Hello,

We run rock-crawling courses where visitors hire radio-controlled trucks by the hour. We own the trucks and pay for every repair. We need a 1/10 scale four-wheel-drive crawler chassis, delivered rolling, about 400 a year. Motor, servo, radio, battery and body come from our own stock. We expect a premium product, because idle trucks cost us more than good ones.

These things must fit:
- one 540 motor: 36 mm can, 13 mm boss, two M3 holes 25 mm apart, 0.06 N m at 12,000 rpm, with 48-pitch pinions of 17 to 25 teeth
- a standard servo of 2.1 to 3.5 N m: 40 by 20 mm case, holes 48 by 10 mm
- a battery of 130 by 38 by 20 mm and a receiver of 40 by 25 by 15 mm
- body shells for a 315 mm wheelbase, on four 6 mm posts 205 mm apart lengthwise and 69 mm across
- wheels with a 12 mm hexagon and M4 nut, for tyres with a 56 mm bead seat

The bare chassis may weigh 3 kg. It carries 9 N of battery, electronics and body; motor and servo add 250 g. With all that aboard it should have the torque for a 45 degree slope, reach 2 m/s, and keep 60 mm of clearance under its belly. With one wheel on a 100 mm rock, the other three should stay down. The front wheels should steer at least 30 degrees each way.

Visitors jam a wheel between rocks and hold full throttle. That must not break the drive. The trucks work outdoors in rain, mud and sand.

Our staff mend them beside the course with hex keys and small spanners. They should be able to change a motor or a bent part without stripping the truck. Each truck is stored, wheels straight, in a bay 520 mm long and 330 mm wide.

Regards,
Fleet manager

**Design reasoning**

## What a hired crawler has to survive

At the limits of the brief the truck weighs 3 + 0.9 + 0.25 = 4.15 kg. Three cases size it: the 45 degree climb, one wheel on a 100 mm rock, and a jammed wheel at full throttle. The last one loads the drive hardest.

## A ratio between the hill and the clock

With 132 mm tyres, the climb needs 4.15 × 9.81 × sin 45° × 0.066 = 1.90 N m at the wheels. At 85% assumed efficiency that is 1.90 / (0.06 × 0.85) = 37:1. Reaching 2 m/s allows at most 41:1.

An 84-tooth spur, inner gears of 21, 30 and 55 teeth and a 13:38 bevel pair give:

| Pinion | Ratio | Mass up 45° | Speed |
|---|---|---|---|
| 17 teeth | 37.8 | 4.2 kg | 2.2 m/s |
| 21 teeth | 30.6 | 3.4 kg | 2.7 m/s |

Motor slots of ±1.1 mm set the mesh for 17 to 25 teeth. Hire trucks get the 17-tooth pinion.

## The layout and what it beats

| Choice | Alternative | Why the alternative loses |
|---|---|---|
| Solid axles on four links | Independent arms | A 100 mm rock asks ±25 mm of each wheel. On 80 mm arms that is 18° at the half-shaft joints, on top of steering, with eight such joints instead of two. |
| Locked spool in each axle | Open differential | A lifted wheel takes the drive from its partner. The spool scrubs in turns instead. |
| Converging upper links | Cross rod | A 113 mm rod pulls the axle 5 mm sideways over 34 mm of rise. |
| Pinions tipped up 15° | Level pinions | Both drive-shaft joints would run at about 26°. Tipped, they run at 19° and 7°. |
| Frame bolted from pieces | One milled block | A block of 100 × 216 × 103 mm weighs 6 kg before milling, and one bent corner scraps the whole frame. |
| Clamped tyre beads | Glued tyres | A worn tyre would take its wheel with it. The price is sixteen M1.6 screws a wheel. |

The motor sits low on the right, its axis 17.9 mm from the middle, so its can reaches the centre line. A centred 11.5 mm rear drive shaft would hit it. The gearbox output therefore lies 20 mm left, and both axle gear housings 29.5 mm left.

## Letting the axles twist

Each shock moves 2 mm out and 26 mm in, leaning 35° from upright. That is 28 / cos 35° = 34 mm at eyes 113 mm apart, or about 18° of axle roll. Over the 239 mm track it gives 72 mm per axle, 144 mm for both.

The piston stops the shock going out and the spring cup stops it going in. A threaded collar sets ride height, and an O-ring holds the setting.

## When a wheel jams

A slipper clutch lets the spur turn on its shaft at 0.5 N m, 1.7 times the running torque of 0.06 × 84/17 = 0.30 N m. Its spring presses with 84 N on two pads of 8.7 mm effective radius, so the friction coefficient must be 0.5 / (2 × 84 × 0.0087) = 0.34. The nut is adjusted on the truck, to 2.8 turns past the point where it first presses on the spring.

One jammed wheel then sees 0.5 × 55/21 × 38/13 = 3.8 N m.

- **Half shafts:** the 4.1 mm hexagon is the weakest plain section, at 5.3 × 3,800 / 4.1³ = about 290 MPa in shear. The steel yields at about 520 MPa in shear. At the edges of the pin holes, the 155 MPa of shear in the 5 mm ends becomes about 620 MPa of tension, against a yield of 900 MPa; their fatigue life is to be worked out.
- **Ring gear screws:** 3.8 / (4 × 0.007) = 136 N on each M2 screw.
- **Steering joints:** 13 mm forks on a 7 mm block. Their ears reach an estimated 290 MPa at full lock, against a yield of 900 MPa; to be tested.
- **Axle bearings:** an estimated 500 N and 190 N on the pinion's two, against static ratings of 670 N and 280 N, and 220 N on the spool bearing beside the ring gear, against about 270 N. They are the weak spot in the drive, and the reason for slipping at 0.5 N m: at 0.7 N m two of them would carry 700 N and 310 N, over their ratings.

## Steering from the axle

The servo rides on the front axle. On the chassis, every rise of the axle would change the drag link's reach and steer the wheels. The knuckles turn on bushed kingpins and stop against their carriers at 35°.

The tie rod is bent forward of the axle. That puts its toe-setting stud in bending, so the stud is a hardened class 45H part. At servo torques of 2.1 to 3.5 N m it sees an estimated 575 to 960 MPa, against a tensile strength of about 1,450 MPa; how many such loads its thread survives has to be calculated before release.

## Pieces, materials and processes

Steel frames would miss the mass limit. The frame pieces weigh an estimated 330 g in aluminium; steel at 2.9 times the density adds about 630 g and brings 2,590 g to 3.2 kg. At 400 trucks a year, milling also avoids a mould for each frame piece.

| Pieces | Material | Process and what it asks |
|---|---|---|
| Frames, deck, tray, box, trusses, knuckles | aluminium 6061-T6 | milled; inside corners rounded for the cutter |
| Gearbox halves | aluminium 6061-T6 | milled; all bearing seats bored in one set-up from the joint face |
| Axle tubes, shock bodies, caps, collars | aluminium 6061-T6 | turned |
| Wheels | aluminium 6061-T6 | turned, then spokes milled |
| Links, tie rod | aluminium 6061-T6 | bent from rod, ends tapped |
| Axle and output shafts, yokes, spools | 42CrMo4, supplied tempered | turned, then milled or broached |
| Inner spur gears | 16MnCr5 | turned, hobbed, case-hardened |
| Bevel gears | 16MnCr5 | metal injection moulded; the pinion is cored for even sintering |
| Spur cover | clear polycarbonate | injection moulded; 2° draft |
| Tyres, foams | natural rubber, foam | moulded |
| Shock pistons, guides | acetal | turned |
| Kingpin bushes | brass C360 | turned |

Bought parts include the 48-pitch spur, rubber-sealed ball bearings, nylon rod ends with 5.8 mm balls, pins, seals, straps and screws. They are stock sizes, so the fleet can keep its own spares.

## Wires

The chassis has no wiring or hoses of its own. Receiver leads leave through a 14 by 5 mm slot under a raised cover. The metal box screens the receiver, so the aerial leaves with the leads and goes up a 3.2 mm tube in the cover's post. The speed controller has no seat of its own yet: its size must be asked of the buyer and a seat drawn.

## Building and mending it

1. Close the gearbox on its bearings and gears; add motor plate, slipper and cover. The cover screws go in dry, to 0.04 N m. Push the rubber cap over the cover's nose.
2. Fit the drive tubes and screw the gearbox to the skid.
3. Build the axles, shimming each spool to set the bevel mesh.
4. Slide the drive shafts together; add side frames, links, bridges, servo mount, steering rods, deck, wings, tray and receiver box.
5. Fit shocks and wheels.

The motor goes in from behind with a pinion of up to 22 teeth already on it. Its screws are reached through two plugged holes in the cover. Larger pinions mean taking off deck and cover. Yokes come off with a hex key, but the drive-shaft cross pins and tube pins are pressed and need a bench.

## Check against the brief

| Target | Verdict |
|---|---|
| Bay 520 × 330 mm | Met without the body: 456 × 292 mm, including the free end of the drag link; the size of the shells is a question for the buyer |
| 3 kg bare | Met: 2,590 g |
| 9 N carried | Met at rest: on the tray's rear edge, 78 mm past its carrier, it gives 6 × 9 × 78 / (51 × 2.5²) = 13 MPa, against a yield of 276 MPa; rough landings to be tested |
| 45° slope, laden (3.74 kg) | Torque met with 17 teeth (4.2 kg) at the assumed 85% efficiency, and down to 0.85 × 3.74 / 4.2 = 76%; missed with 21 (3.4 kg); grip and the drag of the rubber-sealed bearings to be tested |
| 2 m/s | Met: 2.2 m/s with 17 teeth |
| 60 mm belly clearance, laden | To be tested: 78 mm unladen, with an estimated 9 mm of settling |
| 100 mm rock | Shock travel allows 144 mm; to be tested for binding |
| 30° steering | Met: stops at 35°. Beyond 30°, with that side's shock over half in, the inner tyre brushes the spring by up to 4 mm, so the set-up sheet has the servo's end points trimmed to 30° |
| Jammed wheel | To be tested with the slipper at 0.5 N m; the axle bearings are the weak spot in the drive, the toe stud in the steering. Held throttle also puts up to 0.5 N m × 254 rad/s = 127 W into the slipper under its closed cover; how long it bears that must be worked out |
| Motor, pinions, wheels, body posts | Met: 38.4 mm of room for the can, 13.2 mm boss slot, screws 25 mm apart; ±1.1 mm of mesh where the pinions need ±1.06 mm; 12 mm hexagon, M4 nut, 56 mm bead seat; 6 mm post sockets 205 by 69 mm apart |
| Battery, receiver | Met: tray 142 × 47 mm inside, box 48.5 × 30 × 16.5 mm |
| Servo | Met: the holes sit high enough for a 20 mm case to clear the mount's plate by 0.5 mm; any lower and it could touch |
| Rain, mud, sand | To be tested: the shocks and all bearings have rubber seals, as plain shields would let fine mud through; the sealed bearings drag a little more. A rubber cap over the cover's nose closes the 9.5 mm nut hole |
| Trackside repair | Met for frame pieces, as ten hex-socket screws free a side frame; motor change to be tested, as the rear links leave little room behind the motor, and the can's way past the right upper link's bend is still to be laid out; pressed joint pins need a bench, so every ten trucks come with one spare drive shaft, ready pinned, which fits front and rear and is swapped whole by the screw pins of its end yokes |
| Premium cost level | Not costed |

design.py (build123d, millimetres) builds the pieces and their assembly, and ends with product, the parts list, where each made piece names the folder of its shop programs. Its other words: bodies: what moves as one, the first standing still; joins: how the copies of a body hold; joints: a tree, each at 0 in the pose drawn; stops: copies that meet at the end of a range; loops: pins that close a linkage; couples: gears, screws, belts and cables; rolls: how it runs on the floor; springs: their two ends; order: each copy with the way it comes from, and how far; show: about six seconds of the product at work; along: threaded on before the wire is fixed; carries: the load of its use; yearly: how many are made in a year; spec: the ratings, loads, sizes and flows of such a product. Part 1 of 3:

FILE: design.py
"""1/10 billet aluminium 4WD scale crawler chassis. x runs to the vehicle's left, y to its rear, z up."""

from copy import deepcopy
from math import acos, asin, atan, atan2, cos, degrees, hypot, pi, radians, sin, tan

from build123d import *


# ---- Vehicle
WHEELBASE, WHEEL_X, AXLE_Z = 315, 119.5, 66
AXLE_TILT = 15  # the pinions point up at the gearbox
FRONT, REAR = -1, 1
X, Y, Z = Vector(1, 0, 0), Vector(0, 1, 0), Vector(0, 0, 1)

# ---- Fasteners and bearings
PITCH = {1.6: 0.35, 2: 0.4, 2.5: 0.45, 3: 0.5, 4: 0.7}
CLEAR = {1.6: 1.8, 2: 2.2, 2.5: 2.7, 3: 3.2, 4: 4.2}
SINK = {2.5: 5.6, 3: 6.72}  # ISO 10642 heads
SEAT_FIT = 0.01  # bearing seats are this much under the ring
PIN_D, PIN_HOLE, PIN_SLIP, AXLE_D = 2, 1.99, 2.05, 5  # hardened pins, the reamers that they are pressed and slid into; all shaft ends
SPRING_PIN_L, SPRING_PIN_WALL, SPRING_PIN_SLOT = 14, 0.4, 0.24  # ISO 8752, through the output gear; 330 N at the slipper's torque, under an eighth of what shears it
SCREW_PIN_L, SCREW_PIN_HEAD = 10, 2.5  # RC drive shaft screw pin: an M3 head on a 2 mm pin
END_FLOAT = 0.1  # between a shaft's shoulder and its bearing
SLIPPER_HEX, SPOOL_HEX = 4, 4.2  # across flats where a shaft drives by its hexagon
B_5X10, B_5X11, B_5X16, B_8X12, B_8X16, B_10X15 = (5, 10, 4), (5, 11, 4), (5, 16, 5), (8, 12, 3.5), (8, 16, 5), (10, 15, 4)  # bore, outside, width
BALL_D, BALL_W, EYE_R, ROD_END_L, ROD_END_D, ROD_END_ANGLE, STUD_L = 5.8, 8, 4.7, 15, 6.2, 20, 12  # 5.8 mm RC pivot balls
FORK_GAP = BALL_W + 0.1  # the ball slides in, and its bolt draws the ears onto it

# ---- Frames; outlines are half of the piece, as (y, z) or (y, z, radius)
SKID_Z, SKID_TOP, SKID_X, SKID_Y, SKID_EAR_Y = 78, 88, 34, 26, 20
LOWER_BALL, UPPER_BALL, SHOCK_TOP = (25.5, 15, 83.5), (48, 34.5, 106.5), (54.5, 79, 163.5)
UPPER_BEND, LOWER_LEG, LINK_D, BEND_R = (33, 79, 111.5), 33, 6, 28
FRAME_IN, FRAME_OUT, FOOT_OUT, FOOT_TOP, FRAME_TOP = 40, 50, 44, 97, 126
FRAME_SHAPE = [(20, 79, 3), (20, 93, 3), (29, FOOT_TOP), (29, 116, 2), (36, 119), (36, FRAME_TOP), (11, FRAME_TOP), (9, 124, 2)]
FRAME_WINDOW = [(17, 102, 3), (20, 118.5, 3)]
EAR_SHAPE = [(26, FOOT_TOP), (36, FOOT_TOP, 3), (39, 106.5, 8), (36, 119), (26, 119)]
CAP_SHAPE = [(19, 106.5, 2), (27, FOOT_TOP, 2), (36, FOOT_TOP, 3), (39, 106.5, 8), (36, 116, 3), (27, 116, 2)]
CAP_OUT, CAP_SCREW_Y, SPARE_LINK_HOLES = 56, 25, [(34, 100.5), (34, 112.5)]
WING_IN, WING_OUT, WING_Z, TAB_IN, TAB_TOP = 33.5, 37.5, 143, 28.5, 150
BRIDGE_SECTION = [(FRAME_IN, FRAME_TOP), (FRAME_OUT, FRAME_TOP), (FRAME_OUT, 128.5), (WING_OUT, WING_Z), (WING_IN, WING_Z), (WING_IN, TAB_TOP), (TAB_IN, TAB_TOP), (TAB_IN, 142, 3), (FRAME_IN, 128.5, 4)]
BRIDGE_SHAPE = [(38, FRAME_TOP), (38, 128.5, 4), (61, 142, 2), (61, TAB_TOP, 2)]
BRIDGE_ARCH = [(14.5, 120), (14.5, 140.5, 11)]
BRIDGE_WINDOW = [(16, WING_Z, 2), (16, 138, 2), (26, 135, 4), (33, 135, 4), (43, 139, 2), (43, WING_Z, 2)]
BRIDGE_SCREW_X, BRIDGE_SCREW_Y, BRIDGE_SEAT_Z = 45.5, (21.5, 31.5), 128
WING_SHAPE = [(68, WING_Z, 4), (99, 165.5), (99, 175), (80, 174.5, 20), (0, 152, 6)]
WING_WINDOW = [(24, 151, 1.6), (62, 161.5, 2), (68, 151, 2)]
WING_SCREW_Y, WING_SCREW_Z, SHOCK_HOLE_STEP = (20, 57), 146.6, (6, 1.5)
POST_X, POST_Y, POST_Z, POST_SIZE, POST_HOLE = 34.5, 102.5, 165, (10, 11, 16), 6
POST_CORNER, CLIP_SLIT_Z, CLIP_SLIT_DEEP = 1.5, (176.5, 178.1), 5.7  # a body clip goes through the slit and the 6 mm post
EDGE = 0.5  # the bright chamfer on billet edges

# ---- Deck, receiver box and battery tray; plans are half of the piece, as (x, y)
DECK_TOP, RAIL_TOP, RAIL_IN = 147.5, 150, 23.5
DECK_SHAPE = [(15, -124, 4), (15, -115, 3), (32, -96, 3), (32, -70, 2), (TAB_IN, -64, 3), (TAB_IN, -13), (RAIL_IN, -13), (RAIL_IN, -44, 3)]
DECK_WINDOWS = [[(3, -60, 3), (19, -60, 3), (19, -52, 3), (3, -52, 3)], [(19, -103, 2), (27, -93, 2), (27, -70, 2), (19, -70, 2)]]
BOX_X, BOX_Y, BOX_TOP, BOX_WALL, BOX_SCREW_Y = 17, (-122, -69.5), 167.5, 2, (-108, -84)
LUG_D, LUG_Z, FRONT_LUG, REAR_LUG = 6.5, 159, (10.8, -123), (19, -73.5)
FLUTE_R, FLUTE_DEEP, FLUTE_Z = 1.5, 0.6, (151.5, 156, 163.5)
LID_STEP, LID_TOP, FRONT_LUG_TOP, LID_ARCS, LID_ARC_STEP, LID_ARC_Y, LID_ARC_X, LID_ARC_SAG = 173, 177, 171, 5, 6.5, -118, 13, 6
WIRE_COVER_TOP, ANTENNA, ANTENNA_TOP = 180, (-14, -66.5), 189
CARRIER_SHAPE = [(TAB_IN, 0, 2), (TAB_IN, 72, 2), (14, 72, 2), (14, 51, 2), (RAIL_IN, 51, 2), (RAIL_IN, 25, 2)]
TRAY_X, TRAY_Y, TRAY_TOP, LIP_TOP, LIP_T, LIP_L = 25.5, (4, 150), 152.5, 157, 2, 12
TRAY_HOLES_Y, TRAY_HOLE_D, TRAY_SCREWS, TRAY_SPARE_HOLE = (35, 55, 95, 115), 11, [(0, 19), (18, 55), (-18, 55), (18, 67), (-18, 67)], (0, 135)
STRAP_Y, STRAP_W, STRAP_T, STRAP_X, STRAP_RISE = (38, 112), 18, 1.4, 22, 24

# ---- Gearbox; places are (x, z)
MODULE, SPUR_MODULE = 0.5, 25.4 / 48  # the spur and the owner's pinion are stock RC gears of 48 pitch
PINION_N, SPUR_N, TOP_N, IDLER_N, OUTPUT_N, BACKLASH = 21, 84, 21, 30, 55, 0.05
TOP_AT, OUTPUT_AT, MOTOR_ANGLE = (0, 130), (20, 106), 230
CASE_Y, GEAR_ROOM_Y, BEARING_Y, GEAR_Y, OUTPUT_PIN_Y, OUTPUT_JOINT_Y = 13, 6.7, 7, (-2, 6), 4.2, 30
CASE_SHAPE = [(-3, SKID_TOP), (37.3, SKID_TOP, 3), (37.3, 112, 8), (28, 127, 5), (20, 133, 8), (10, 141.5, 4), (-3, 139, 6), (-9, 131, 6), (-6.5, 124.5, 3), (0.5, 119, 6), (2.5, 109, 12), (0.5, 99.5, 4), (-3, 96, 2)]
DOWEL_L, DOWEL_HOLE = 8, {REAR: PIN_D, FRONT: PIN_D + 0.02}  # the dowels are shut in between the floors of their holes
CASE_SCREWS, CASE_DOWELS, CASE_FEET = [(7.5, 137), (24, 124.5), (6, 93), (33.5, 93)], [(3.8, 117.5), (28, 90.8)], [(0.5, 9.8), (16, 9.8)]
PLATE_T, COVER_R, COVER_MOTOR_R, COVER_H, COVER_NOSE_R, COVER_NOSE_H, COVER_WALL, COVER_EAR_T = 2.5, 25, 18.5, 14, 7.5, 26.5, 1.3, 2
COVER_SCREWS, NUT_DRIVER_HOLE = [(-26.5, 137), (26.5, 137), (-3.5, 92.5)], 9.5
SLIPPER_D, SLIPPER_T, SLIPPER_BOSS, SLIPPER_Y, PAD_T, SPUR_W = 24, 2, 8, -16, 1, 3.5
SLIPPER_SPRING, TOP_SHAFT_END = (1.5, 9, 8.6, 10), -39.5  # wire, outside, fitted, free; it presses with 84 N, and the spur slips at 0.5 N m
MOTOR_BOSS, MOTOR_HOLES, MESH_PLAY = 13, 25, 1.1  # 540 motor face; the slots take pinions of 17 to 25 teeth
MOTOR_ROOM = 38.4  # for a 36 mm can with its flux ring, anywhere along the slots
PLUG_HOLE, PLUG_HEAD, PLUG_TALL, PLUG_DEEP = 6, 8.5, 1.5, 7  # a hole plug over each motor screw
NOSE_CAP = (10, 1.5)  # depth and wall of the rubber cap that closes the nut driver's hole

# ---- Universal joints and drive shafts, measured from the joint's centre
YOKE_D, YOKE_GAP, YOKE_EAR, YOKE_ROOT, YOKE_PIN, YOKE_HUB, YOKE_L, COLLAR_D, BLOCK = 10, 5.1, 4.4, 5.5, 8.5, 11.5, 12.5, 6.8, 5
# The slipper lets 3.8 N m through to one wedged wheel. The steering joints take it on two through pins, with 290 MPa in their ears at full lock.
AXLE_YOKE_D, AXLE_GAP, AXLE_EAR, AXLE_ROOT, AXLE_YOKE_PIN, AXLE_BLOCK, BARREL_D, BARREL_PIN_L, BARREL_SCREW = 13, 7.1, 6, 6.5, 9, 7, 4, 12, (2.5, 5)
PIN_FLAT = (2.6, 0.4)  # width and depth of the flat on the thin pin, in which the barrel's set screw seats
SPLINE_HEX, SPLINE_L, TUBE_L, TUBE_D, TUBE_END_D, PLUG_L, SLEEVE_L, SLEEVE_D = 5.5, 35, 46, 11.5, 9.5, 8, 14, 11.5

# ---- Axles: x along the axle, v toward the gearbox, w up
DIFF_X, FACE_V, BACK_V, FLANK_W, HOUSING_W, HOUSING_X = 29.5, -7.5, 8.5, 8.5, 22, (-3, 63)
TUBE_OD, TUBE_BORE, TUBE_END_X, TUBE_SCREW_X, SOCKET_R = 14, 5.6, 86, 79, 9
BOWL_R, BOWL_X, NOSE_D, NOSE_V, ROOM_R, ROOM_X = 19, 11.5, 15, 29.8, 17, 9.5
NOSE_ROOT_D, NOSE_BLEND, NOSE_RIB_V, NOSE_RIBS, NOSE_FLUTE_D, BACK_SCREW_W = 19.5, 2.1, (22.5, 27.5), 8, 4.2, 19.5
BEVEL_MODULE, BEVEL_N, RING_N, BEVEL_FACE, BEVEL_SHIFT, BEVEL_BACK, RING_WEB = 0.8, 13, 38, 4.5, 0.35, 15.7, (5.5, 8.5)
PINION_BEARING_V, PINION_TAIL_V = 16, 25
PINION_SHOULDER_D = 9.5  # between the two bearings: the inner one takes the mesh's thrust, the tail one the drive shaft's push
SPOOL_D, SPOOL_FLANGE, RING_SCREW_R, CAP_SCREW_W, CAP_W = 9, 19, 7, 8.7, 11.2
SPOOL_SHIM = (8, 10, 0.2)  # one on each side, picked to set the bevel mesh
SHAFT_COLLAR_D, SEAT_RELIEF = 6, 0.6
DOME_SHAPE, DOME_SCREW, DOME_T, DOME_X = [(11.5, -21, 2), (20.8, -8.5, 2), (20.8, 8.5, 2), (11.5, 21, 2)], (18.3, 6.5), 2, 17.5
BRACKET_X, BRACKET_W, BRACKET_T, BRACKET_SCREW_W, CLAMP_GAP = 56.5, 13, 4, 5, 0.6
SHOCK_EYE, LOWER_EYE, UPPER_EYE = (BRACKET_X, 20.5, 6.5), (BRACKET_X, 17.5, -7.5), (6, 14, 22)
TRUSS_TOP, TRUSS_X, TRUSS_V, TRUSS_FACE_SCREW, TRUSS_TOP_SCREW_X, TRUSS_FOOT_SCREW = 27, (-50, -27, 32), (-10, 8), (6, 10), 27, (-42, 9.2)
TRUSS_BOLT = [(-37, 12, 1), (-30, 12, 2), (-25, 15.5, 2), (-24.5, 18.5, 2), (-17, 24, 1), (-24.5, 24, 2), (-30, 19.5, 2), (-30.5, 16.5, 2)]
TRUSS_FORK_X = 12.5
TRUSS_BOLT_STEP, SERVO_SCREW_X, SERVO_PLATE_T, SERVO_HOLES, SERVO_HOLE_W = 13, 16, 3.5, (48, 10), 36  # standard servo, holes 48 x 10; its 20 mm case clears the plate by 0.5

# ---- Steering, measured from the kingpin
KINGPIN_X, STEER, ARM_Y, ARM_T = 99, 35, 16, 3
CARRIER_Y, CARRIER_FACE, CARRIER_BACK, CARRIER_GAP, CARRIER_H, BUSH_D, BUSH_FLANGE = 8.5, -11.7, -23, 13.7, 18, 4.5, 0.6
KNUCKLE_L, KNUCKLE_H, KNUCKLE_GAP, KNUCKLE_FACE, INNER_BEARING_X = 22, 13.5, 7.8, 5, 8.5
KNUCKLE_BOSS_D, KNUCKLE_BOSS_X = 18.6, 15.5
TIE_BEND, TIE_D, DRAG_ALONG, DRAG_SPACER, DRAG_END, DRAG_END_TURN = (50, 30), 7, 27, 3, (-8, -228, 58), 50
TOE_GAP, NUT_H = 13, 2.4  # the stud and its two jam nuts at the left end of the tie rod set the toe

# ---- Wheels; x from the middle of the tyre, outward
RIM_W, RIM_BORE, BEAD_SEAT, FLANGE_D, BEAD_T, RING_D, RING_T, RING_SCREWS, RING_SCREW_D = 38, 48, 56, 60, 2.5, 62, 2.5, 8, 52  # 2.2 inch bead seat
RING_STEP, RING_STEP_D, SPOKE_RIB, SPOKE_LEDGE = 0.8, 55.6, 2.6, 1
HUB_X, HEX_FLOOR_X, NUT_X, NUT_ROOM, SPOKE_X, SPOKES, SPOKE_W, HUB_D = 4.5, 8.5, 11.5, 13, (10.5, 14.5), 6, 5, 19
WHEEL_HEX, HEX_L, HEX_PIN, HEX_SLOT, HEX_FLOAT, AXLE_END_X = 12, 7, 3, 11.4, 0.2, 137.5  # 12 mm RC wheel hex
TYRE_R, TYRE_WALL, BEAD_SQUEEZE, LUG_PAIRS = AXLE_Z, 1.4, 0.3, 15
SEAM_W, SEAM_H = 0.8, 0.5  # the ridge round the middle of the tread
CARCASS = [(31.3, 19), (34, 22.2, 5), (47, 24.8, 28), (59.3, 21.4, 8), (63.3, 8, 30)]  # (radius, x)
TREAD = [(40, 24.9), (52, 26.5), (59.5, 24.3), (62.5, 22), (65.3, 12.2), (TYRE_R, 5.5)]
WIDE_LUG = [(-5.5, 29), (-5.7, 18), (-6.5, 10.5), (-2.5, 10.5), (2, 12.5), (4.5, 17), (5, 29)]  # (round the tyre, x)
NARROW_LUG = [(-17.5, 29), (-18, 18), (-17.5, 10), (-12.5, 12), (-10.5, 17), (-11, 29)]
BIG_BLOCK = [(5.5, 11.5), (6.5, 7), (7, 5), (4, 3.5), (5, 0.3), (0, 0.3), (0.5, 3), (-2.5, 6), (2, 8)]
SMALL_BLOCK = [(-12.5, 6.5), (-8.5, 4.5), (-8, 0.3), (-13, 0.3), (-13, 3), (-15.5, 5)]
LUG_DIMPLE = [(-3.7, 18.3), (-4.3, 13), (-1.5, 13.5), (1.5, 16), (2.3, 18.3)]

# ---- Shocks; z up, with the upper eye at 0
SHOCK_D, SHOCK_PITCH, SHOCK_BORE, BODY_Z, THREAD_END_Z, FLOOR_Z, NECK_Z, NECK_D, SEAL_D = 12, 0.75, 9, (-8.2, -57), -38, -48, -51.5, 10, 5.6
SHOCK_CAP_D, SHOCK_CAP_Z, SHOCK_EYE_D, SHOCK_EYE_T, CUP_SEAT_D, LOWER_CAP_D, LOWER_CAP_Z = 14.5, (-6.5, -14.5), 10.5, 4.5, 8, 12.5, -58.5
COLLAR_Z, SEAT_D, SPIGOT_D, DIVIDER_T, CUP_ABOVE_END, CUP_SPIGOT = (-18.5, -22.5), 17.5, 14.4, 1, 3, 2.5
SPRING_WIRE, SPRING_D, HELPER_L, HELPER_FREE, SPRING_PRELOAD = 1.1, 17, 8, 10.8, 9
COLLAR_GROOVE_D, COLLAR_GROOVE_Z = 13.7, (-19.3, -20.7)  # an O-ring rubs on the thread and keeps the setting
CAP_SEAL, CAP_SEAL_ROOM, CUP_LIP = (8.5, 1), 0.8, 0.3
SHOCK_SHAFT_D, PISTON_T, SAG, SEAL_CORD, SEAL_ROOM = 3, 2.5, 2, 1.5, 1.8


# ---- Sizes that follow from those above
def polar(centre, radius, angle):
    return centre[0] + radius * cos(radians(angle)), centre[1] + radius * sin(radians(angle))


def bearing_to(a, b):
    return degrees(atan2(b[1] - a[1], b[0] - a[0]))


def axle_ways(end):
    """The directions v and w of the front or rear axle."""
    c, s = cos(radians(AXLE_TILT)), sin(radians(AXLE_TILT))
    return Vector(0, -end * c, s), Vector(0, end * s, c)


def on_axle(end, x, v=0, w=0):
    toward, up = axle_ways(end)
    return Vector(x, end * WHEELBASE / 2, AXLE_Z) + toward * v + up * w


def corner(point, side, end):
    return Vector(point[0] * side, point[1] * end, point[2])


def eye(point, side, end):
    return on_axle(end, point[0] * side, *point[1:])


def upper_link_path(side, end):
    return [corner(UPPER_BALL, side, end), corner(UPPER_BEND, side, end), eye(UPPER_EYE, side, end)]


def lower_link_path(side, end):
    a, b = corner(LOWER_BALL, side, end), eye(LOWER_EYE, side, end)
    leg = Vector(0, b.Y - a.Y, b.Z - a.Z).normalized() * LOWER_LEG
    return [a, a + leg, b - leg, b]


TO_IDLER, IDLER_TO_OUTPUT, TO_MOTOR = MODULE * (TOP_N + IDLER_N) / 2, MODULE * (IDLER_N + OUTPUT_N) / 2, SPUR_MODULE * (PINION_N + SPUR_N) / 2
TO_OUTPUT = hypot(OUTPUT_AT[0] - TOP_AT[0], OUTPUT_AT[1] - TOP_AT[1])
IDLER_AT = polar(TOP_AT, TO_IDLER, bearing_to(TOP_AT, OUTPUT_AT) + degrees(acos((TO_IDLER**2 + TO_OUTPUT**2 - IDLER_TO_OUTPUT**2) / (2 * TO_IDLER * TO_OUTPUT))))
MOTOR_AT = polar(TOP_AT, TO_MOTOR, MOTOR_ANGLE)
MOTOR_SCREWS = [polar(MOTOR_AT, MOTOR_HOLES / 2, MOTOR_ANGLE + turn) for turn in (90, -90)]
GEARBOX_SHAFTS = [(TOP_AT, TOP_N, B_5X10), (IDLER_AT, IDLER_N, B_5X10), (OUTPUT_AT, OUTPUT_N, B_8X16)]
PLATE_Y = -CASE_Y - PLATE_T
SLIPPER_END = SLIPPER_Y - 2 * SLIPPER_T - 2 * PAD_T - SPUR_W
SHOULDER_Y = BEARING_Y - END_FLOAT
PINION_JOINT_V = PINION_TAIL_V + B_5X11[2] + END_FLOAT + YOKE_L
SPOOL_END, SPOOL_SHOULDER = ROOM_X + B_8X12[2], ROOM_X - SPOOL_SHIM[2] - END_FLOAT / 2
BACK_SCREWS = [(DIFF_X + side * DOME_SCREW[0], BACK_V, up * DOME_SCREW[1]) for side in (1, -1) for up in (1, -1)] + [(DIFF_X, BACK_V, up * BACK_SCREW_W) for up in (1, -1)]
HEX_X = KINGPIN_X + KNUCKLE_L
SHAFT_COLLAR_X = (TUBE_END_X + END_FLOAT, HEX_X - B_5X11[2] - END_FLOAT)
SHOCK_L = (corner(SHOCK_TOP, 1, FRONT) - eye(SHOCK_EYE, 1, FRONT)).length
CUP_Z = ROD_END_L + CUP_ABOVE_END - SHOCK_L
SPRING_Z = COLLAR_Z[1] - HELPER_L - DIVIDER_T
STROKE = LOWER_CAP_Z - CUP_Z - CUP_SPIGOT
PISTON_Z = FLOOR_Z + SAG
TIE_PATH = [Vector(x, -WHEELBASE / 2 - ahead, AXLE_Z) for x, ahead in ((-KINGPIN_X, ARM_Y), (-TIE_BEND[0], TIE_BEND[1]), TIE_BEND, (KINGPIN_X, ARM_Y))]
TIE_ROD_PATH = [*TIE_PATH[:-1], TIE_PATH[-1] + (TIE_PATH[-2] - TIE_PATH[-1]).normalized() * TOE_GAP]
DRAG_FOOT = TIE_PATH[0] + (TIE_PATH[1] - TIE_PATH[0]).normalized() * DRAG_ALONG
DRAG_PATH = [DRAG_FOOT + Z * (TIE_D / 2 + DRAG_SPACER + BALL_W / 2), Vector(DRAG_END)]
BOX_LUGS = [(side * x, y) for x, y in (FRONT_LUG, REAR_LUG) for side in (1, -1)]


# ---- Sketch planes and common features
def side_at(x):
    return Plane.YZ.offset(x)


def front_at(y):
    return Plane.XZ.offset(-y)


def top_at(z):
    return Plane.XY.offset(z)


def along(origin, z, x=None):
    """A place whose z and x lie along the given directions."""
    z = Vector(z).normalized()
    x = Vector(x) if x is not None else X if abs(z.X) < 0.9 else Y
    return Location(Plane(Vector(origin), x_dir=(x - z * x.dot(z)).normalized(), z_dir=z))


def flipped(points):
    return [(-p[0], *p[1:]) for p in points]


def both(half):
    """A whole outline from the half at positive u."""
    return half + [p for p in flipped(half)[::-1] if p[0]]


def outline(plane, points):
    """A flat face through corners (u, v) or (u, v, radius)."""
    if sum(a[0] * b[1] - a[1] * b[0] for a, b in zip(points, points[1:] + points[:1])) < 0:
        points = points[::-1]
    with BuildSketch() as face:
        Polygon(*[p[:2] for p in points], align=None)
        for u, v, radius in (p for p in points if len(p) > 2):
            fillet(face.vertices().sort_by_distance((u, v, 0))[0], radius)
    return plane * face.sketch


def panel(plane, u, v, radius=0):
    """A rectangle between the two u and the two v."""
    return outline(plane, [(a, b, radius) if radius else (a, b) for a, b in ((u[0], v[0]), (u[1], v[0]), (u[1], v[1]), (u[0], v[1]))])


def discs(plane, centres, d):
    with BuildSketch() as face:
        with Locations(*centres):
            Circle(d / 2)
    return plane * face.sketch


def hexagon(z, flats, corners=None):
    with BuildSketch(top_at(z)) as face:
        RegularPolygon(flats / 2, 6, major_radius=False)
        if corners:
            Circle(corners / 2, mode=Mode.INTERSECT)
    return face.sketch


def turn(profile, at=Location(), mode=Mode.ADD):
    """Revolves (radius, z) corners about the z of a place."""
    plane = Plane(at)
    revolve(outline(Plane(at * Location(Plane.XZ)), profile), Axis(plane.origin, plane.z_dir), mode=mode)


def cut(sketch, depth, **how):
    extrude(sketch, depth, mode=Mode.SUBTRACT, **how)


def drill(points, way, d, depth):
    with Locations(*[along(p, way) for p in points]):
        Cylinder(d / 2, depth, align=(Align.CENTER, Align.CENTER, Align.MIN), mode=Mode.SUBTRACT)


def tap(points, way, d, depth):
    """A blind thread, with its core hole three pitches deeper."""
    drill(points, way, d, depth)
    drill(points, way, d - PITCH[d], depth + 3 * PITCH[d])


def sink(points, way, d, depth):
    """A countersunk clearance hole for a screw of size d."""
    drill(points, way, CLEAR[d], depth)
    with Locations(*[along(p, way) for p in points]):
        Cone(SINK[d] / 2, d / 2, (SINK[d] - d) / 2, align=(Align.CENTER, Align.CENTER, Align.MIN), mode=Mode.SUBTRACT)


def flute(start, end):
    """A ball-ended groove between two centres."""
    reach = (Vector(end) - Vector(start)).length
    turn([(0, -FLUTE_R), (FLUTE_R, -FLUTE_R, FLUTE_R - 0.01), (FLUTE_R, reach + FLUTE_R, FLUTE_R - 0.01), (0, reach + FLUTE_R)], along(start, Vector(end) - Vector(start), Z), Mode.SUBTRACT)


def rim(part, axis, index):
    """The edges of the face or faces that lie lowest (0) or highest (-1) along an axis."""
    return [edge for face in part.faces().filter_by(axis).group_by(axis)[index] for edge in face.edges()]


def bar(d, z0, z1, edge=0.3, bore=0):
    """The profile of a plain round length with both ends broken."""
    return [(bore / 2, z0), (d / 2 - edge, z0), (d / 2, z0 + edge), (d / 2, z1 - edge), (d / 2 - edge, z1), (bore / 2, z1)]


def tip_d(teeth, module=MODULE):
    return module * (teeth + 2)


def half_tooth(radius, pitch_radius, thickness):
    """Half the angle that a 20 degree involute tooth takes at a radius."""
    involute = lambda angle: tan(angle) - angle
    base = pitch_radius * cos(radians(20))
    return thickness / (2 * pitch_radius) + involute(radians(20)) - involute(acos(min(base / radius, 1)))


def spur_teeth(z, teeth, module=MODULE):
    pitch, tip = module * teeth / 2, tip_d(teeth, module) / 2
    root = pitch - 1.25 * module
    point = lambda radius, k, way: polar((0, 0), radius, 360 * k / teeth + way * degrees(half_tooth(radius, pitch, pi * module / 2 - BACKLASH)))
    with BuildSketch(top_at(z)) as face:
        with BuildLine():
            for k in range(teeth):
                ThreePointArc(point(root, k, -1), point(pitch, k, -1), point(tip, k, -1))
                ThreePointArc(point(tip, k, -1), polar((0, 0), tip, 360 * k / teeth), point(tip, k, 1))
                ThreePointArc(point(tip, k, 1), point(pitch, k, 1), point(root, k, 1))
                Line(point(root, k, 1), point(root, k + 1, -1))
        make_face()
    return face.sketch


def bevel_cone(teeth, mate, shift):
    """Gives point(height over the pitch cone, share of the cone distance) as (radius, z), with the apex at the origin."""
    angle, reach = atan(teeth / mate), BEVEL_MODULE * hypot(teeth, mate) / 2
    return lambda height, share: tuple(share * v for v in (reach * sin(angle) + (height + shift) * BEVEL_MODULE * cos(angle), reach * cos(angle) - (height + shift) * BEVEL_MODULE * sin(angle)))


def bevel_gaps(teeth, mate, shift):
    """The tooth gaps of a straight bevel gear; the first lies on +x."""
    angle, reach = atan(teeth / mate), BEVEL_MODULE * hypot(teeth, mate) / 2
    pitch = reach * tan(angle)
    thickness = BEVEL_MODULE * (pi / 2 + 2 * shift * tan(radians(20))) - 2 * BACKLASH
    flank = []
    for height in (-1.25, -0.35, 0.35, 1.25):
        radius = pitch + (height + shift) * BEVEL_MODULE
        flank.append(polar((-pitch, 0), radius, degrees(pi * cos(angle) / teeth - half_tooth(radius, pitch, thickness))))
    shape = flank + [(u, -v) for u, v in flank[::-1]]
    out = Vector(sin(angle), 0, cos(angle))
    ends = [outline(Plane(out * reach * share, x_dir=(cos(angle), 0, -sin(angle)), z_dir=out), [(u * share, v * share) for u, v in shape]) for share in (0.62, 1.25)]
    with BuildPart() as gap:
        loft(ends, ruled=True)
    return [Rot(0, 0, 360 * k / teeth) * gap.part for k in range(teeth)]


def rod_bends(path):
    """The legs of a bent rod between its rod ends, and the angles at which it turns in its plane."""
    ways = [(b - a).normalized() for a, b in zip(path, path[1:])]
    legs = [(b - a).length for a, b in zip(path, path[1:])]
    legs[0] -= ROD_END_L
    legs[-1] -= ROD_END_L
    turns = [a.cross(b) for a, b in zip(ways, ways[1:])]
    return legs, [degrees(asin(t.dot(turns[0].normalized()))) for t in turns]


def bent_rod(path, d):
    legs, angles = rod_bends(path)
    points = [(0, 0)]
    for k, leg in enumerate(legs):
        points.append(polar(points[-1], leg, sum(angles[:k])))
    with BuildPart() as rod:
        with BuildLine() as line:
            FilletPolyline(*points, radius=BEND_R) if angles else Line(*points)
        sweep(discs(Plane.YZ, [(0, 0)], d), line.line)
        tap([(0, 0, 0)], X, 3, STUD_L / 2 + 1)
        tap([(*points[-1], 0)], (*polar((0, 0), -1, sum(angles)), 0), 3, STUD_L / 2 + 1)
    return rod.part


# ---- Frames
def make_skid_plate():
    x, y, z = LOWER_BALL
    inner, outer = x - FORK_GAP / 2, x + FORK_GAP / 2
    half = [(inner, SKID_Y, 3), (inner, 8, 2.2), (outer, 8, 2.2), (outer, SKID_EAR_Y), (SKID_X, SKID_EAR_Y)]
    with BuildPart() as skid:
        extrude(outline(top_at(SKID_Z), both([(p[0], -p[1], *p[2:]) for p in half] + half[::-1])), SKID_TOP - SKID_Z)
        for end in (FRONT, REAR):
            cut(outline(side_at(0), [(end * (SKID_Y - 4), SKID_Z - 1), (end * (SKID_Y + 1), SKID_Z - 1), (end * (SKID_Y + 1), SKID_Z + 4)]), inner, both=True)
        cut(panel(top_at(SKID_TOP), (-28, 28), (-5, 5), 3), -7.5)  # lightens the skid
        sink([(fx, end * fy, SKID_Z) for fx, fy in CASE_FEET for end in (FRONT, REAR)], Z, 3, SKID_TOP - SKID_Z)
        for side in (1, -1):
            drill([(side * SKID_X, end * y, z) for end in (FRONT, REAR)], -X * side, CLEAR[3], SKID_X - outer)
            tap([(side * inner, end * y, z) for end in (FRONT, REAR)], -X * side, 3, 8.5)
    return skid.part


def make_side_frame():
    _, y, z = UPPER_BALL
    with BuildPart() as frame:
        extrude(outline(side_at(FRAME_IN), both(FRAME_SHAPE)), FRAME_OUT - FRAME_IN)
        cut(panel(side_at(FOOT_OUT), (-40, 40), (SKID_Z, FOOT_TOP)), FRAME_OUT - FOOT_OUT)
        extrude(outline(side_at(SKID_X), both([FRAME_SHAPE[0], (FRAME_SHAPE[0][0], SKID_TOP)])), FRAME_IN - SKID_X)
        for ear in (EAR_SHAPE, flipped(EAR_SHAPE)):
            extrude(outline(side_at(FRAME_IN), ear), FOOT_OUT - FRAME_IN)
        cut(outline(side_at(FRAME_IN), both(FRAME_WINDOW)), FRAME_OUT - FRAME_IN)
        sink([(FOOT_OUT, end * LOWER_BALL[1], LOWER_BALL[2]) for end in (FRONT, REAR)], -X, 3, FOOT_OUT - SKID_X)
        drill([(FRAME_IN, end * hy, hz) for hy, hz in [(y, z), (CAP_SCREW_Y, z), *SPARE_LINK_HOLES] for end in (FRONT, REAR)], X, 3, FRAME_OUT - FRAME_IN)
        tap([(BRIDGE_SCREW_X, end * sy, FRAME_TOP) for sy in BRIDGE_SCREW_Y for end in (FRONT, REAR)], -Z, 2.5, 4.8)
    return frame.part


def make_link_cap():
    x, y, z = UPPER_BALL
    with BuildPart() as cap:
        extrude(outline(side_at(FRAME_OUT), CAP_SHAPE), CAP_OUT - FRAME_OUT)
        chamfer(rim(cap, Axis.X, -1), EDGE)
        cut(panel(side_at(FRAME_OUT), (29, 41), (90, 120)), x + BALL_W / 2 - FRAME_OUT)
        sink([(CAP_OUT, y, z), (CAP_OUT, CAP_SCREW_Y, z)], -X, 3, CAP_OUT - FRAME_OUT)
        drill([(CAP_OUT, *hole) for hole in SPARE_LINK_HOLES], -X, CLEAR[3], CAP_OUT - FRAME_OUT)
    return cap.part


def make_frame_bridge():
    screws = [(BRIDGE_SCREW_X, end * y, BRIDGE_SEAT_Z) for y in BRIDGE_SCREW_Y for end in (FRONT, REAR)]
    with BuildPart() as bridge:
        extrude(outline(side_at(TAB_IN), both(BRIDGE_SHAPE)), FRAME_OUT - TAB_IN)
        extrude(outline(front_at(0), BRIDGE_SECTION), 70, both=True, mode=Mode.INTERSECT)
        for window in (both(BRIDGE_ARCH), BRIDGE_WINDOW, flipped(BRIDGE_WINDOW)):
            cut(outline(side_at(TAB_IN), window), FRAME_OUT - TAB_IN)
        drill(screws, Z, 5.2, 12)
        drill(screws, -Z, CLEAR[2.5], BRIDGE_SEAT_Z - FRAME_TOP)
        drill([(TAB_IN, end * y, WING_SCREW_Z) for y in WING_SCREW_Y for end in (FRONT, REAR)], X, CLEAR[2.5], WING_IN - TAB_IN)
    return bridge.part


def make_wing():
    thick, (wide, long, high) = WING_OUT - WING_IN, POST_SIZE
    with BuildPart() as socket:
        Box(wide, long, high, align=(Align.CENTER, Align.CENTER, Align.MIN))
        chamfer(socket.edges().filter_by(Axis.Z), POST_CORNER)
        chamfer(rim(socket, Axis.Z, -1), EDGE)
    with BuildPart() as wing:
        extrude(outline(side_at(WING_IN), both(WING_SHAPE)), thick)
        for window in (WING_WINDOW, flipped(WING_WINDOW)):
            cut(outline(side_at(WING_IN), window), thick)
        chamfer(rim(wing, Axis.X, -1) + rim(wing, Axis.X, 0), EDGE)
        for end in (FRONT, REAR):
            add(Pos(POST_X, end * POST_Y, POST_Z) * socket.part)
            cut(panel(side_at(POST_X - wide / 2), (end * POST_Y - long, end * POST_Y + long), CLIP_SLIT_Z), CLIP_SLIT_DEEP)
            drill([(POST_X, end * POST_Y, POST_Z + high)], -Z, POST_HOLE, high - 3)  # takes a 6 mm body post
            drill([(WING_IN, end * (SHOCK_TOP[1] + k * SHOCK_HOLE_STEP[0]), SHOCK_TOP[2] + k * SHOCK_HOLE_STEP[1]) for k in (-1, 0, 1, 2)], X, 3, thick)
        sink([(WING_OUT, end * y, WING_SCREW_Z) for y in WING_SCREW_Y for end in (FRONT, REAR)], -X, 2.5, thick)
        drill([(WING_IN, 0, WING_SCREW_Z)], X, 2.5, thick)
    return wing.part


def make_deck():
    with BuildPart() as deck:
        extrude(outline(top_at(WING_Z), both(DECK_SHAPE)), DECK_TOP - WING_Z)
        for window in DECK_WINDOWS + [flipped(w) for w in DECK_WINDOWS]:
            cut(outline(top_at(WING_Z), window), DECK_TOP - WING_Z)
        chamfer(rim(deck, Axis.Z, -1), EDGE)
        for side in (1, -1):
            extrude(panel(top_at(WING_Z), (side * RAIL_IN, side * TAB_IN), (-62, DECK_SHAPE[5][1])), RAIL_TOP - WING_Z)
        for side in (1, -1):
            drill([(side * TAB_IN, -WING_SCREW_Y[0], WING_SCREW_Z)], -X * side, 2.5, TAB_IN - RAIL_IN)
            drill([(side * TAB_IN, -WING_SCREW_Y[1], WING_SCREW_Z)], -X * side, 2.5, TAB_IN - DECK_WINDOWS[0][1][0] + 0.5)
        drill([(0, y, WING_Z) for y in BOX_SCREW_Y], Z, 3, DECK_TOP - WING_Z)
    return deck.part


def make_tray_carrier():
    with BuildPart() as carrier:
        extrude(outline(top_at(WING_Z), both(CARRIER_SHAPE)), RAIL_TOP - WING_Z)
        cut(panel(top_at(WING_Z), (-22, 22), (3, 15), 3), RAIL_TOP - WING_Z)
        drill([(x, y, WING_Z) for x, y in TRAY_SCREWS], Z, 2.5, RAIL_TOP - WING_Z)
        for side in (1, -1):
            tap([(side * TAB_IN, y, WING_SCREW_Z) for y in WING_SCREW_Y], -X * side, 2.5, 5.8)
    return carrier.part


def make_battery_tray():
    front, rear = TRAY_Y
    thick = TRAY_TOP - RAIL_TOP
    with BuildPart() as tray:
        extrude(outline(top_at(RAIL_TOP), both([(4, front + 10, 3), (9, front + LIP_T + 1, 2), (9, front), (TRAY_X, front, 2.5), (TRAY_X, rear, 2.5), (9, rear), (9, rear - LIP_T - 1, 2), (4, rear - 10, 3)])), LIP_TOP - RAIL_TOP)
        cut(panel(top_at(TRAY_TOP), (LIP_T - TRAY_X, TRAY_X - LIP_T), (front + LIP_T, rear - LIP_T), 2), LIP_TOP - TRAY_TOP)
        cut(panel(top_at(TRAY_TOP), (-30, 30), (front + LIP_L, rear - LIP_L)), LIP_TOP - TRAY_TOP)
        chamfer(rim(tray, Axis.Z, -1), 0.4)
        drill([(0, y, RAIL_TOP) for y in TRAY_HOLES_Y], Z, TRAY_HOLE_D, thick)
        with Locations(*[(0, y, TRAY_TOP) for y in TRAY_HOLES_Y]):
            Cone(TRAY_HOLE_D / 2, TRAY_HOLE_D / 2 + EDGE, EDGE, align=(Align.CENTER, Align.CENTER, Align.MAX), mode=Mode.SUBTRACT)
        sink([(x, y, TRAY_TOP) for x, y in [*TRAY_SCREWS, TRAY_SPARE_HOLE]], -Z, 2.5, thick)
        with BuildSketch(top_at(RAIL_TOP)):
            with Locations(*[(side * (STRAP_X - STRAP_T / 2), y) for y in STRAP_Y for side in (1, -1)]):
                SlotOverall(STRAP_W + 0.7, 2.1, rotation=90)
        extrude(amount=thick, mode=Mode.SUBTRACT)
    return tray.part


def box_plan(z, inset=0):
    return panel(top_at(z), (inset - BOX_X, BOX_X - inset), (BOX_Y[0] + inset, BOX_Y[1] - inset), max(3 - inset, 2.2))


def rear_lugs(z):
    with BuildSketch(top_at(z)) as lugs:
        with Locations((0, REAR_LUG[1])):
            SlotCenterToCenter(2 * REAR_LUG[0], LUG_D)
            Rectangle(2 * (BOX_X - BOX_WALL), LUG_D, mode=Mode.SUBTRACT)
    return lugs.sketch


def box_flutes():
    """Start and end of each flute in the walls of the box, by the way the wall faces."""
    out, front, rear = FLUTE_R - FLUTE_DEEP, *BOX_Y
    flutes = {"-Y": [((-10, front - out, z), (10, front - out, z)) for z in FLUTE_Z[:2]], "+Y": [((-10, rear + out, z), (10, rear + out, z)) for z in FLUTE_Z]}
    for name, side in (("+X", 1), ("-X", -1)):
        flutes[name] = [((side * (BOX_X + out), front + 7, z), (side * (BOX_X + out), rear - 11, z)) for z in FLUTE_Z]
    return flutes


def make_receiver_box():
    with BuildPart() as box:
        extrude(box_plan(DECK_TOP), BOX_TOP - DECK_TOP)
        extrude(discs(top_at(LUG_Z), BOX_LUGS[:2], LUG_D), BOX_TOP - LUG_Z)
        extrude(rear_lugs(LUG_Z), BOX_TOP - LUG_Z)
        cut(box_plan(DECK_TOP + BOX_WALL + 0.5, BOX_WALL), BOX_TOP - DECK_TOP)
        drill([(x, y, BOX_TOP) for x, y in BOX_LUGS], -Z, 2.5, 5.5)
        drill([(x, y, BOX_TOP) for x, y in BOX_LUGS], -Z, 2.5 - PITCH[2.5], 7)
        sink([(0, y, DECK_TOP + BOX_WALL + 0.5) for y in BOX_SCREW_Y], -Z, 3, BOX_WALL + 0.5)
        for wall in box_flutes().values():
            for start, end in wall:
                flute(start, end)
    return box.part


def lid_arcs():
    z = LID_TOP + FLUTE_R - FLUTE_DEEP
    return [((-LID_ARC_X, y + LID_ARC_SAG, z), (0, y, z), (LID_ARC_X, y + LID_ARC_SAG, z)) for y in (LID_ARC_Y + k * LID_ARC_STEP for k in range(LID_ARCS))]


def make_box_lid():
    with BuildPart() as lid:
        extrude(box_plan(LID_STEP, 0.6), LID_TOP - LID_STEP)
        chamfer(rim(lid, Axis.Z, -1), 1)
        extrude(box_plan(BOX_TOP), LID_STEP - BOX_TOP)
        extrude(box_plan(BOX_TOP, BOX_WALL + 0.1), -1)  # locates the lid in the box
        extrude(discs(top_at(BOX_TOP), BOX_LUGS[:2], LUG_D), FRONT_LUG_TOP - BOX_TOP)
        extrude(rear_lugs(BOX_TOP), LID_TOP - BOX_TOP)
        drill([(x, y, FRONT_LUG_TOP) for x, y in BOX_LUGS[:2]], Z, 5.2, LID_TOP - FRONT_LUG_TOP)
        cut(box_plan(BOX_TOP - 1, BOX_WALL + 1.3), LID_TOP - BOX_TOP - 1.5)
        cut(panel(top_at(BOX_TOP), (-7, 7), (BOX_Y[1] - 9, BOX_Y[1] - 4), 2.2), LID_TOP - BOX_TOP)  # wire slot
        drill([(x, y, BOX_TOP) for x, y in BOX_LUGS], Z, CLEAR[2.5], LID_TOP - BOX_TOP)
        for start, middle, end in lid_arcs():
            with BuildLine() as arc:
                ThreePointArc(start, middle, end)
            sweep(discs(Plane(start, z_dir=arc.line % 0), [(0, 0)], 2 * FLUTE_R), arc.line, mode=Mode.SUBTRACT)
            with Locations(start, end):
                Sphere(FLUTE_R + 0.01, rotation=(0, 0, 90), mode=Mode.SUBTRACT)
    return lid.part


def make_wire_cover():
    rear, low = BOX_Y[1], LID_TOP - 3.5
    with BuildPart() as cover:
        extrude(panel(top_at(LID_TOP), (ANTENNA[0] - 0.5, 13), (rear - 7, rear + 6), 2), WIRE_COVER_TOP + 1.5 - LID_TOP)
        chamfer(rim(cover, Axis.Z, -1), 0.8)
        extrude(panel(top_at(LID_TOP), (-BOX_X, BOX_X), (rear - 12, rear + 1), 2), WIRE_COVER_TOP - LID_TOP)
        extrude(rear_lugs(LID_TOP), WIRE_COVER_TOP - LID_TOP)
        extrude(outline(top_at(LID_TOP), [BOX_LUGS[3], polar(BOX_LUGS[3], LUG_D / 2 - 0.05, 145), polar(ANTENNA, 3.15, 145), ANTENNA, (ANTENNA[0], REAR_LUG[1])]), WIRE_COVER_TOP - LID_TOP)
        extrude(outline(top_at(low), [(-11, rear + 0.3), (13, rear + 0.3), (13, rear + 6, 2), (-11, rear + 6, 2)]), LID_TOP - low)
        extrude(discs(top_at(LID_TOP), [ANTENNA], 6.4), ANTENNA_TOP - LID_TOP)
        cut(panel(top_at(low), (-7, 7), (rear - 9, rear + 4), 2), WIRE_COVER_TOP - 1.2 - low)  # wire channel
        drill([(*ANTENNA, LID_TOP)], Z, 3.2, ANTENNA_TOP - LID_TOP)  # takes a 3.2 mm antenna tube
        drill([(x, y, LID_TOP) for x, y in BOX_LUGS[2:]], Z, CLEAR[2.5], WIRE_COVER_TOP - LID_TOP)
    return cover.part


def make_battery_strap():
    """A hook-and-loop strap with its buckle and tail; z = 0 is the underside of the tray."""
    def loop(inset):
        x, top, low = STRAP_X - inset, STRAP_RISE + TRAY_TOP - RAIL_TOP - inset, inset - STRAP_T
        return outline(front_at(0), [(-x, low, 1.5 - inset), (x, low, 1.5 - inset), (x, 3 - 0.3 * inset, 2 - inset), (x - 13, top, 18 - inset), (-x, top, 14 - inset)])

    with BuildPart() as strap:
        extrude(loop(-STRAP_T), STRAP_W / 2, both=True)
        extrude(panel(front_at(0), (-STRAP_X - 4, 4), (10, 40)), STRAP_W / 2, both=True, mode=Mode.INTERSECT)
        extrude(loop(0), STRAP_W / 2, both=True)
        extrude(panel(front_at(0), (-STRAP_X - 2.6, 1 - STRAP_X), (TRAY_TOP - RAIL_TOP, 11), 1.2), STRAP_W / 2 + 2.5, both=True)
        cut(loop(STRAP_T), STRAP_W, both=True)
    return strap.part


# ---- Gearbox; its gears and shafts are built along z, which points forward
def case_half(end):
    """The front or rear half of the gearbox; the joint face is y = 0."""
    with BuildPart() as half:
        extrude(outline(front_at(0), CASE_SHAPE), -end * CASE_Y)
        with BuildSketch(front_at(0)):
            with Locations(MOTOR_AT):
                SlotCenterToCenter(2 * MESH_PLAY, MOTOR_ROOM, rotation=MOTOR_ANGLE)
        extrude(amount=-end * CASE_Y, mode=Mode.SUBTRACT)
        for (x, z), teeth, (bore, outside, width) in GEARBOX_SHAFTS:
            drill([(x, 0, z)], Y * end, tip_d(teeth) + 1.2, GEAR_ROOM_Y)
            drill([(x, 0, z)], Y * end, outside - SEAT_FIT, BEARING_Y + width)
            drill([(x, 0, z)], Y * end, bore + 3, CASE_Y if (x, z) == OUTPUT_AT or (x, z) == TOP_AT and end == FRONT else BEARING_Y + width + 0.5)
        drill([(x, 0, z) for x, z in CASE_DOWELS], Y * end, DOWEL_HOLE[end], DOWEL_L / 2 + 0.1)
        drill([(x, 0, z) for x, z in CASE_SCREWS], Y * end, CLEAR[3] if end == FRONT else 3, CASE_Y)
        tap([(x, end * y, SKID_TOP) for x, y in CASE_FEET], Z, 3, 6.8)
    return half.part


def make_gearbox_front():
    return case_half(FRONT)


def make_gearbox_rear():
    return case_half(REAR)


def gear_cover_plan(y, inset=0):
    big, small = COVER_R - inset, COVER_MOTOR_R - inset
    spread = degrees(acos((big - small) / TO_MOTOR))
    left, right = MOTOR_ANGLE - spread, MOTOR_ANGLE + spread
    with BuildSketch(front_at(y)) as plan:
        with BuildLine():
            ThreePointArc(polar(TOP_AT, big, right), polar(TOP_AT, big, MOTOR_ANGLE + 180), polar(TOP_AT, big, left))
            Line(polar(TOP_AT, big, left), polar(MOTOR_AT, small, left))
            ThreePointArc(polar(MOTOR_AT, small, left), polar(MOTOR_AT, small, MOTOR_ANGLE), polar(MOTOR_AT, small, right))
            Line(polar(MOTOR_AT, small, right), polar(TOP_AT, big, right))
        make_face()
    return plan.sketch


def cover_ears(y):
    with BuildSketch(front_at(y)) as ears:
        for screw, hub in zip(COVER_SCREWS, (TOP_AT, TOP_AT, MOTOR_AT)):
            inward = bearing_to(screw, hub)
            with Locations(polar(screw, 2, inward)):
                SlotCenterToCenter(4, 7, rotation=inward)
    return ears.sketch


def make_motor_plate():
    with BuildPart() as plate:
        extrude(gear_cover_plan(-CASE_Y), PLATE_T)
        extrude(cover_ears(-CASE_Y), PLATE_T)
        extrude(discs(front_at(-CASE_Y), CASE_SCREWS[1:3], 9), PLATE_T)
        extrude(outline(front_at(-CASE_Y), [(-4, 89), (6, 88.5), (9, 96), (4, 108), (-10, 100)]), PLATE_T)
        with BuildSketch(front_at(-CASE_Y)):  # the slots set the mesh
            with Locations(MOTOR_AT):
                SlotCenterToCenter(2 * MESH_PLAY, MOTOR_BOSS + 0.2, rotation=MOTOR_ANGLE)
            with Locations(*MOTOR_SCREWS):
                SlotCenterToCenter(2 * MESH_PLAY, CLEAR[3], rotation=MOTOR_ANGLE)
        extrude(amount=PLATE_T, mode=Mode.SUBTRACT)
        drill([(TOP_AT[0], PLATE_Y, TOP_AT[1])], Y, 7, PLATE_T)
        sink([(x, PLATE_Y, z) for x, z in CASE_SCREWS[:3]], Y, 3, PLATE_T)
        drill([(x, PLATE_Y, z) for x, z in COVER_SCREWS], Y, 2, PLATE_T)
    return plate.part


def gear_cover_body(wall, past=0):
    """The outside of the spur cover, or with a wall the room inside it."""
    slope, nose = tan(radians(2)), COVER_NOSE_R - wall
    with BuildPart() as body:
        loft([gear_cover_plan(PLATE_Y + past, wall - slope * past), gear_cover_plan(PLATE_Y - COVER_H + wall, wall + slope * (COVER_H - wall))], ruled=True)
        fillet(rim(body, Axis.Y, 0), 2.5 - wall)
        turn([(0, 2), (nose + 3, 2), (nose + 3, COVER_H - wall), (nose + 0.45, COVER_H - wall, 0.7 + wall), (nose, COVER_NOSE_H - wall, 2.3 - wall), (0, COVER_NOSE_H - wall)], along((TOP_AT[0], PLATE_Y, TOP_AT[1]), -Y))
    return body.part


def make_spur_cover():
    outside, room = gear_cover_body(0), gear_cover_body(COVER_WALL, 1)
    with BuildPart() as cover:
        add(outside)
        extrude(cover_ears(PLATE_Y), COVER_EAR_T)
        add(room, mode=Mode.SUBTRACT)
        drill([(x, PLATE_Y, z) for x, z in COVER_SCREWS], -Y, CLEAR[2], COVER_EAR_T)
        drill([(TOP_AT[0], PLATE_Y, TOP_AT[1])], -Y, NUT_DRIVER_HOLE, COVER_NOSE_H)  # the slipper is set with the cover on
        # The motor goes in from behind with its pinion (to 22 teeth) on, and is screwed and meshed through these
        drill([(x, PLATE_Y, z) for x, z in MOTOR_SCREWS], -Y, PLUG_HOLE, COVER_H)
    return cover.part

def geared_shaft(teeth, end):
    """A gear cut on its own shaft, between two bearings."""
    r, back = AXLE_D / 2, -BEARING_Y - B_5X10[2]
    with BuildPart() as shaft:
        turn([(0, back), (r - 0.3, back), (r, back + 0.3), (r, -SHOULDER_Y), (r + 0.75, -SHOULDER_Y), (r + 0.75, SHOULDER_Y), (r, SHOULDER_Y), (r, end - 0.3), (r - 0.3, end), (0, end)])
        extrude(spur_teeth(GEAR_Y[0], teeth), GEAR_Y[1] - GEAR_Y[0])
    return shaft.part


def make_idler():
    return geared_shaft(IDLER_N, BEARING_Y + B_5X10[2])


def make_top_shaft():
    blank, flats_end, end = geared_shaft(TOP_N, -SLIPPER_Y), 1 - SLIPPER_END, -TOP_SHAFT_END
    with BuildPart() as shaft:
        add(blank)
        extrude(hexagon(-SLIPPER_Y - 0.3, SLIPPER_HEX - 0.04), flats_end + SLIPPER_Y + 0.3)
        turn([(0, flats_end), (1.5, flats_end), (1.5, end - 0.3), (1.2, end), (0, end)])
    return shaft.part


def make_output_gear():
    """Its two bosses locate the output shaft between the bearings' inner rings."""
    boss, hub_end = B_8X16[0] / 2 + 1, 0.5 - SHOULDER_Y
    with BuildPart() as gear:
        extrude(spur_teeth(GEAR_Y[0], OUTPUT_N), GEAR_Y[1] - GEAR_Y[0])
        turn([(0, -SHOULDER_Y), (boss, -SHOULDER_Y), (boss, hub_end), (6.7, hub_end), (7, hub_end + 0.3), (7, GEAR_Y[0]), (boss, GEAR_Y[0]), (boss, SHOULDER_Y), (0, SHOULDER_Y)])
        drill([(0, 0, -BEARING_Y)], Z, B_8X16[0], 2 * BEARING_Y)
        drill([(-SPRING_PIN_L / 2, 0, -OUTPUT_PIN_Y)], X, PIN_D, SPRING_PIN_L)
    return gear.part


SPIGOT_L = YOKE_L - YOKE_ROOT - 0.2


def spigot(z, way, length=SPIGOT_L):
    """The profile of a shaft end that goes into a yoke, from its shoulder to the axis."""
    r, end = AXLE_D / 2 - 0.01, z + way * length
    return [(r, z), (r, end - way * 0.3), (r - 0.3, end), (0, end)]


def make_output_shaft():
    r, shoulder = B_8X16[0] / 2, OUTPUT_JOINT_Y - YOKE_L
    with BuildPart() as shaft:
        turn(spigot(-shoulder, -1)[::-1] + [(r - 0.3, -shoulder), (r, 0.3 - shoulder), (r, shoulder - 0.3), (r - 0.3, shoulder)] + spigot(shoulder, 1))
        drill([(-r, 0, -OUTPUT_PIN_Y)], X, PIN_D, 2 * r)
        drill([(-r, 0, end * (OUTPUT_JOINT_Y - YOKE_PIN)) for end in (FRONT, REAR)], X, PIN_SLIP, 2 * r)
    return shaft.part


def make_slipper_plate():
    top, r = SLIPPER_T + PAD_T + SPUR_W / 2 - 0.3, SLIPPER_BOSS / 2 - 0.03
    with BuildPart() as plate:
        turn([(0, 0), (SLIPPER_D / 2 - 0.5, 0), (SLIPPER_D / 2, 0.5), (SLIPPER_D / 2, SLIPPER_T), (r, SLIPPER_T), (r, top - 0.3), (r - 0.3, top), (0, top)])
        cut(hexagon(0, SLIPPER_HEX + 0.05), top)
    return plate.part


def make_slipper_pad():
    with BuildPart() as pad:
        extrude(discs(Plane.XY, [(0, 0)], SLIPPER_D), PAD_T)
        drill([(0, 0, 0)], Z, SLIPPER_BOSS + 0.3, PAD_T)
    return pad.part


def coil(wire, outside, length):
    with BuildPart() as spring:
        extrude(discs(Plane.XY, [(0, 0)], outside), length)
        drill([(0, 0, 0)], Z, outside - 2 * wire, length)
    return spring.part


def make_slipper_spring():
    return coil(*SLIPPER_SPRING[:3])


# ---- Universal joints and drive shafts
def fork(d, gap, ear, root, hole):
    """Cuts two ears on a round end; their pin lies along x through the origin."""
    cut(panel(side_at(0), (-d, d), (-ear, root)) - outline(side_at(0), both([(ear / 2, -ear / 2, ear / 2 - 0.01), (ear / 2, root + 1)])), d, both=True)
    cut(panel(top_at(-ear), (-gap / 2, gap / 2), (-d, d)), ear + root)
    drill([(-d / 2, 0, 0)], X, hole, d)


def yoke_blank(d, ear, length, pin_z):
    """A hub with the bore for its shaft, and the tapped and the plain hole of its screw pin."""
    r = d / 2
    turn([(0, -ear / 2), (r, -ear / 2), (r, YOKE_HUB - 0.5), (r - 0.5, YOKE_HUB), (COLLAR_D / 2, YOKE_HUB), (COLLAR_D / 2, length), (0, length)])
    drill([(0, 0, length)], -Z, AXLE_D, length)
    drill([(0, 0, pin_z)], X, 3, r)
    drill([(0, 0, pin_z)], -X, PIN_SLIP, r)


def make_yoke():
    with BuildPart() as yoke:
        yoke_blank(YOKE_D, YOKE_EAR, YOKE_L, YOKE_PIN)
        fork(YOKE_D, YOKE_GAP, YOKE_EAR, YOKE_ROOT, PIN_HOLE)
    return yoke.part


def make_axle_yoke():
    with BuildPart() as yoke:
        yoke_blank(AXLE_YOKE_D, AXLE_EAR, KINGPIN_X - TUBE_END_X - END_FLOAT, AXLE_YOKE_PIN)
        fork(AXLE_YOKE_D, AXLE_GAP, AXLE_EAR, AXLE_ROOT, BARREL_D)
    return yoke.part


def cross_block(size, holes):
    with BuildPart() as block:
        Box(size, size, size)
        for way, d in zip((X, Y), holes):
            drill([way * -size / 2], way, d, size)
    return block.part


def make_cross_block():
    return cross_block(BLOCK, (PIN_SLIP, PIN_SLIP))


def make_axle_block():
    return cross_block(AXLE_BLOCK, (BARREL_D, PIN_SLIP))


def make_cross_barrel():
    """The thick pin of a steering joint. The thin pin passes through it."""
    end = BARREL_PIN_L / 2
    with BuildPart() as barrel:
        turn(bar(BARREL_D - 0.04, -end, end, 0.2))
        tap([(0, 0, end)], -Z, BARREL_SCREW[0], end)
        drill([(-BARREL_D / 2, 0, 0)], X, PIN_SLIP, BARREL_D)
    return barrel.part


def make_drive_tube():
    with BuildPart() as tube:
        turn([(0, 0), (TUBE_END_D / 2, 0), (TUBE_D / 2, 1), (TUBE_D / 2, 22), (TUBE_END_D / 2, TUBE_L - 5), (TUBE_END_D / 2, TUBE_L - 4), (TUBE_END_D / 2 + 0.5, TUBE_L - 3.5), (TUBE_END_D / 2 + 0.5, TUBE_L - 0.5), (TUBE_END_D / 2, TUBE_L), (0, TUBE_L)])
        cut(hexagon(0, SPLINE_HEX + 0.08), TUBE_L)
        drill([(0, -TUBE_D / 2, PLUG_L / 2)], Y, PIN_HOLE, TUBE_D)
    return tube.part


def make_tube_plug():
    with BuildPart() as plug:
        extrude(hexagon(0, SPLINE_HEX), PLUG_L)
        turn([(0, 0)] + spigot(0, -1))
        drill([(-4, 0, YOKE_PIN - YOKE_L)], X, PIN_SLIP, 8)
        drill([(0, -4, PLUG_L / 2)], Y, PIN_HOLE, 8)
    return plug.part


def make_spline_shaft():
    with BuildPart() as shaft:
        extrude(hexagon(SLEEVE_L, SPLINE_HEX), SPLINE_L)
        turn([(0, SLEEVE_L)] + spigot(SLEEVE_L, -1, SLEEVE_L + SPIGOT_L))
        turn([(SPLINE_HEX / 2 - 0.3, SLEEVE_L + SPLINE_L), (4, SLEEVE_L + SPLINE_L), (4, SLEEVE_L + SPLINE_L - 4.3 + SPLINE_HEX / 2)], mode=Mode.SUBTRACT)
        drill([(-4, 0, YOKE_PIN - YOKE_L)], X, PIN_SLIP, 8)
    return shaft.part


def make_shaft_sleeve():
    """It carries no torque; it is shut in between the yoke and the hexagon, and set with retaining compound."""
    with BuildPart() as sleeve:
        turn(bar(SLEEVE_D, 0.1, SLEEVE_L, 0.8, AXLE_D))
        cut(discs(Plane.XY, [polar((0, 0), SLEEVE_D / 2 + 2, 45 * k) for k in range(8)], 5), SLEEVE_L)
    return sleeve.part
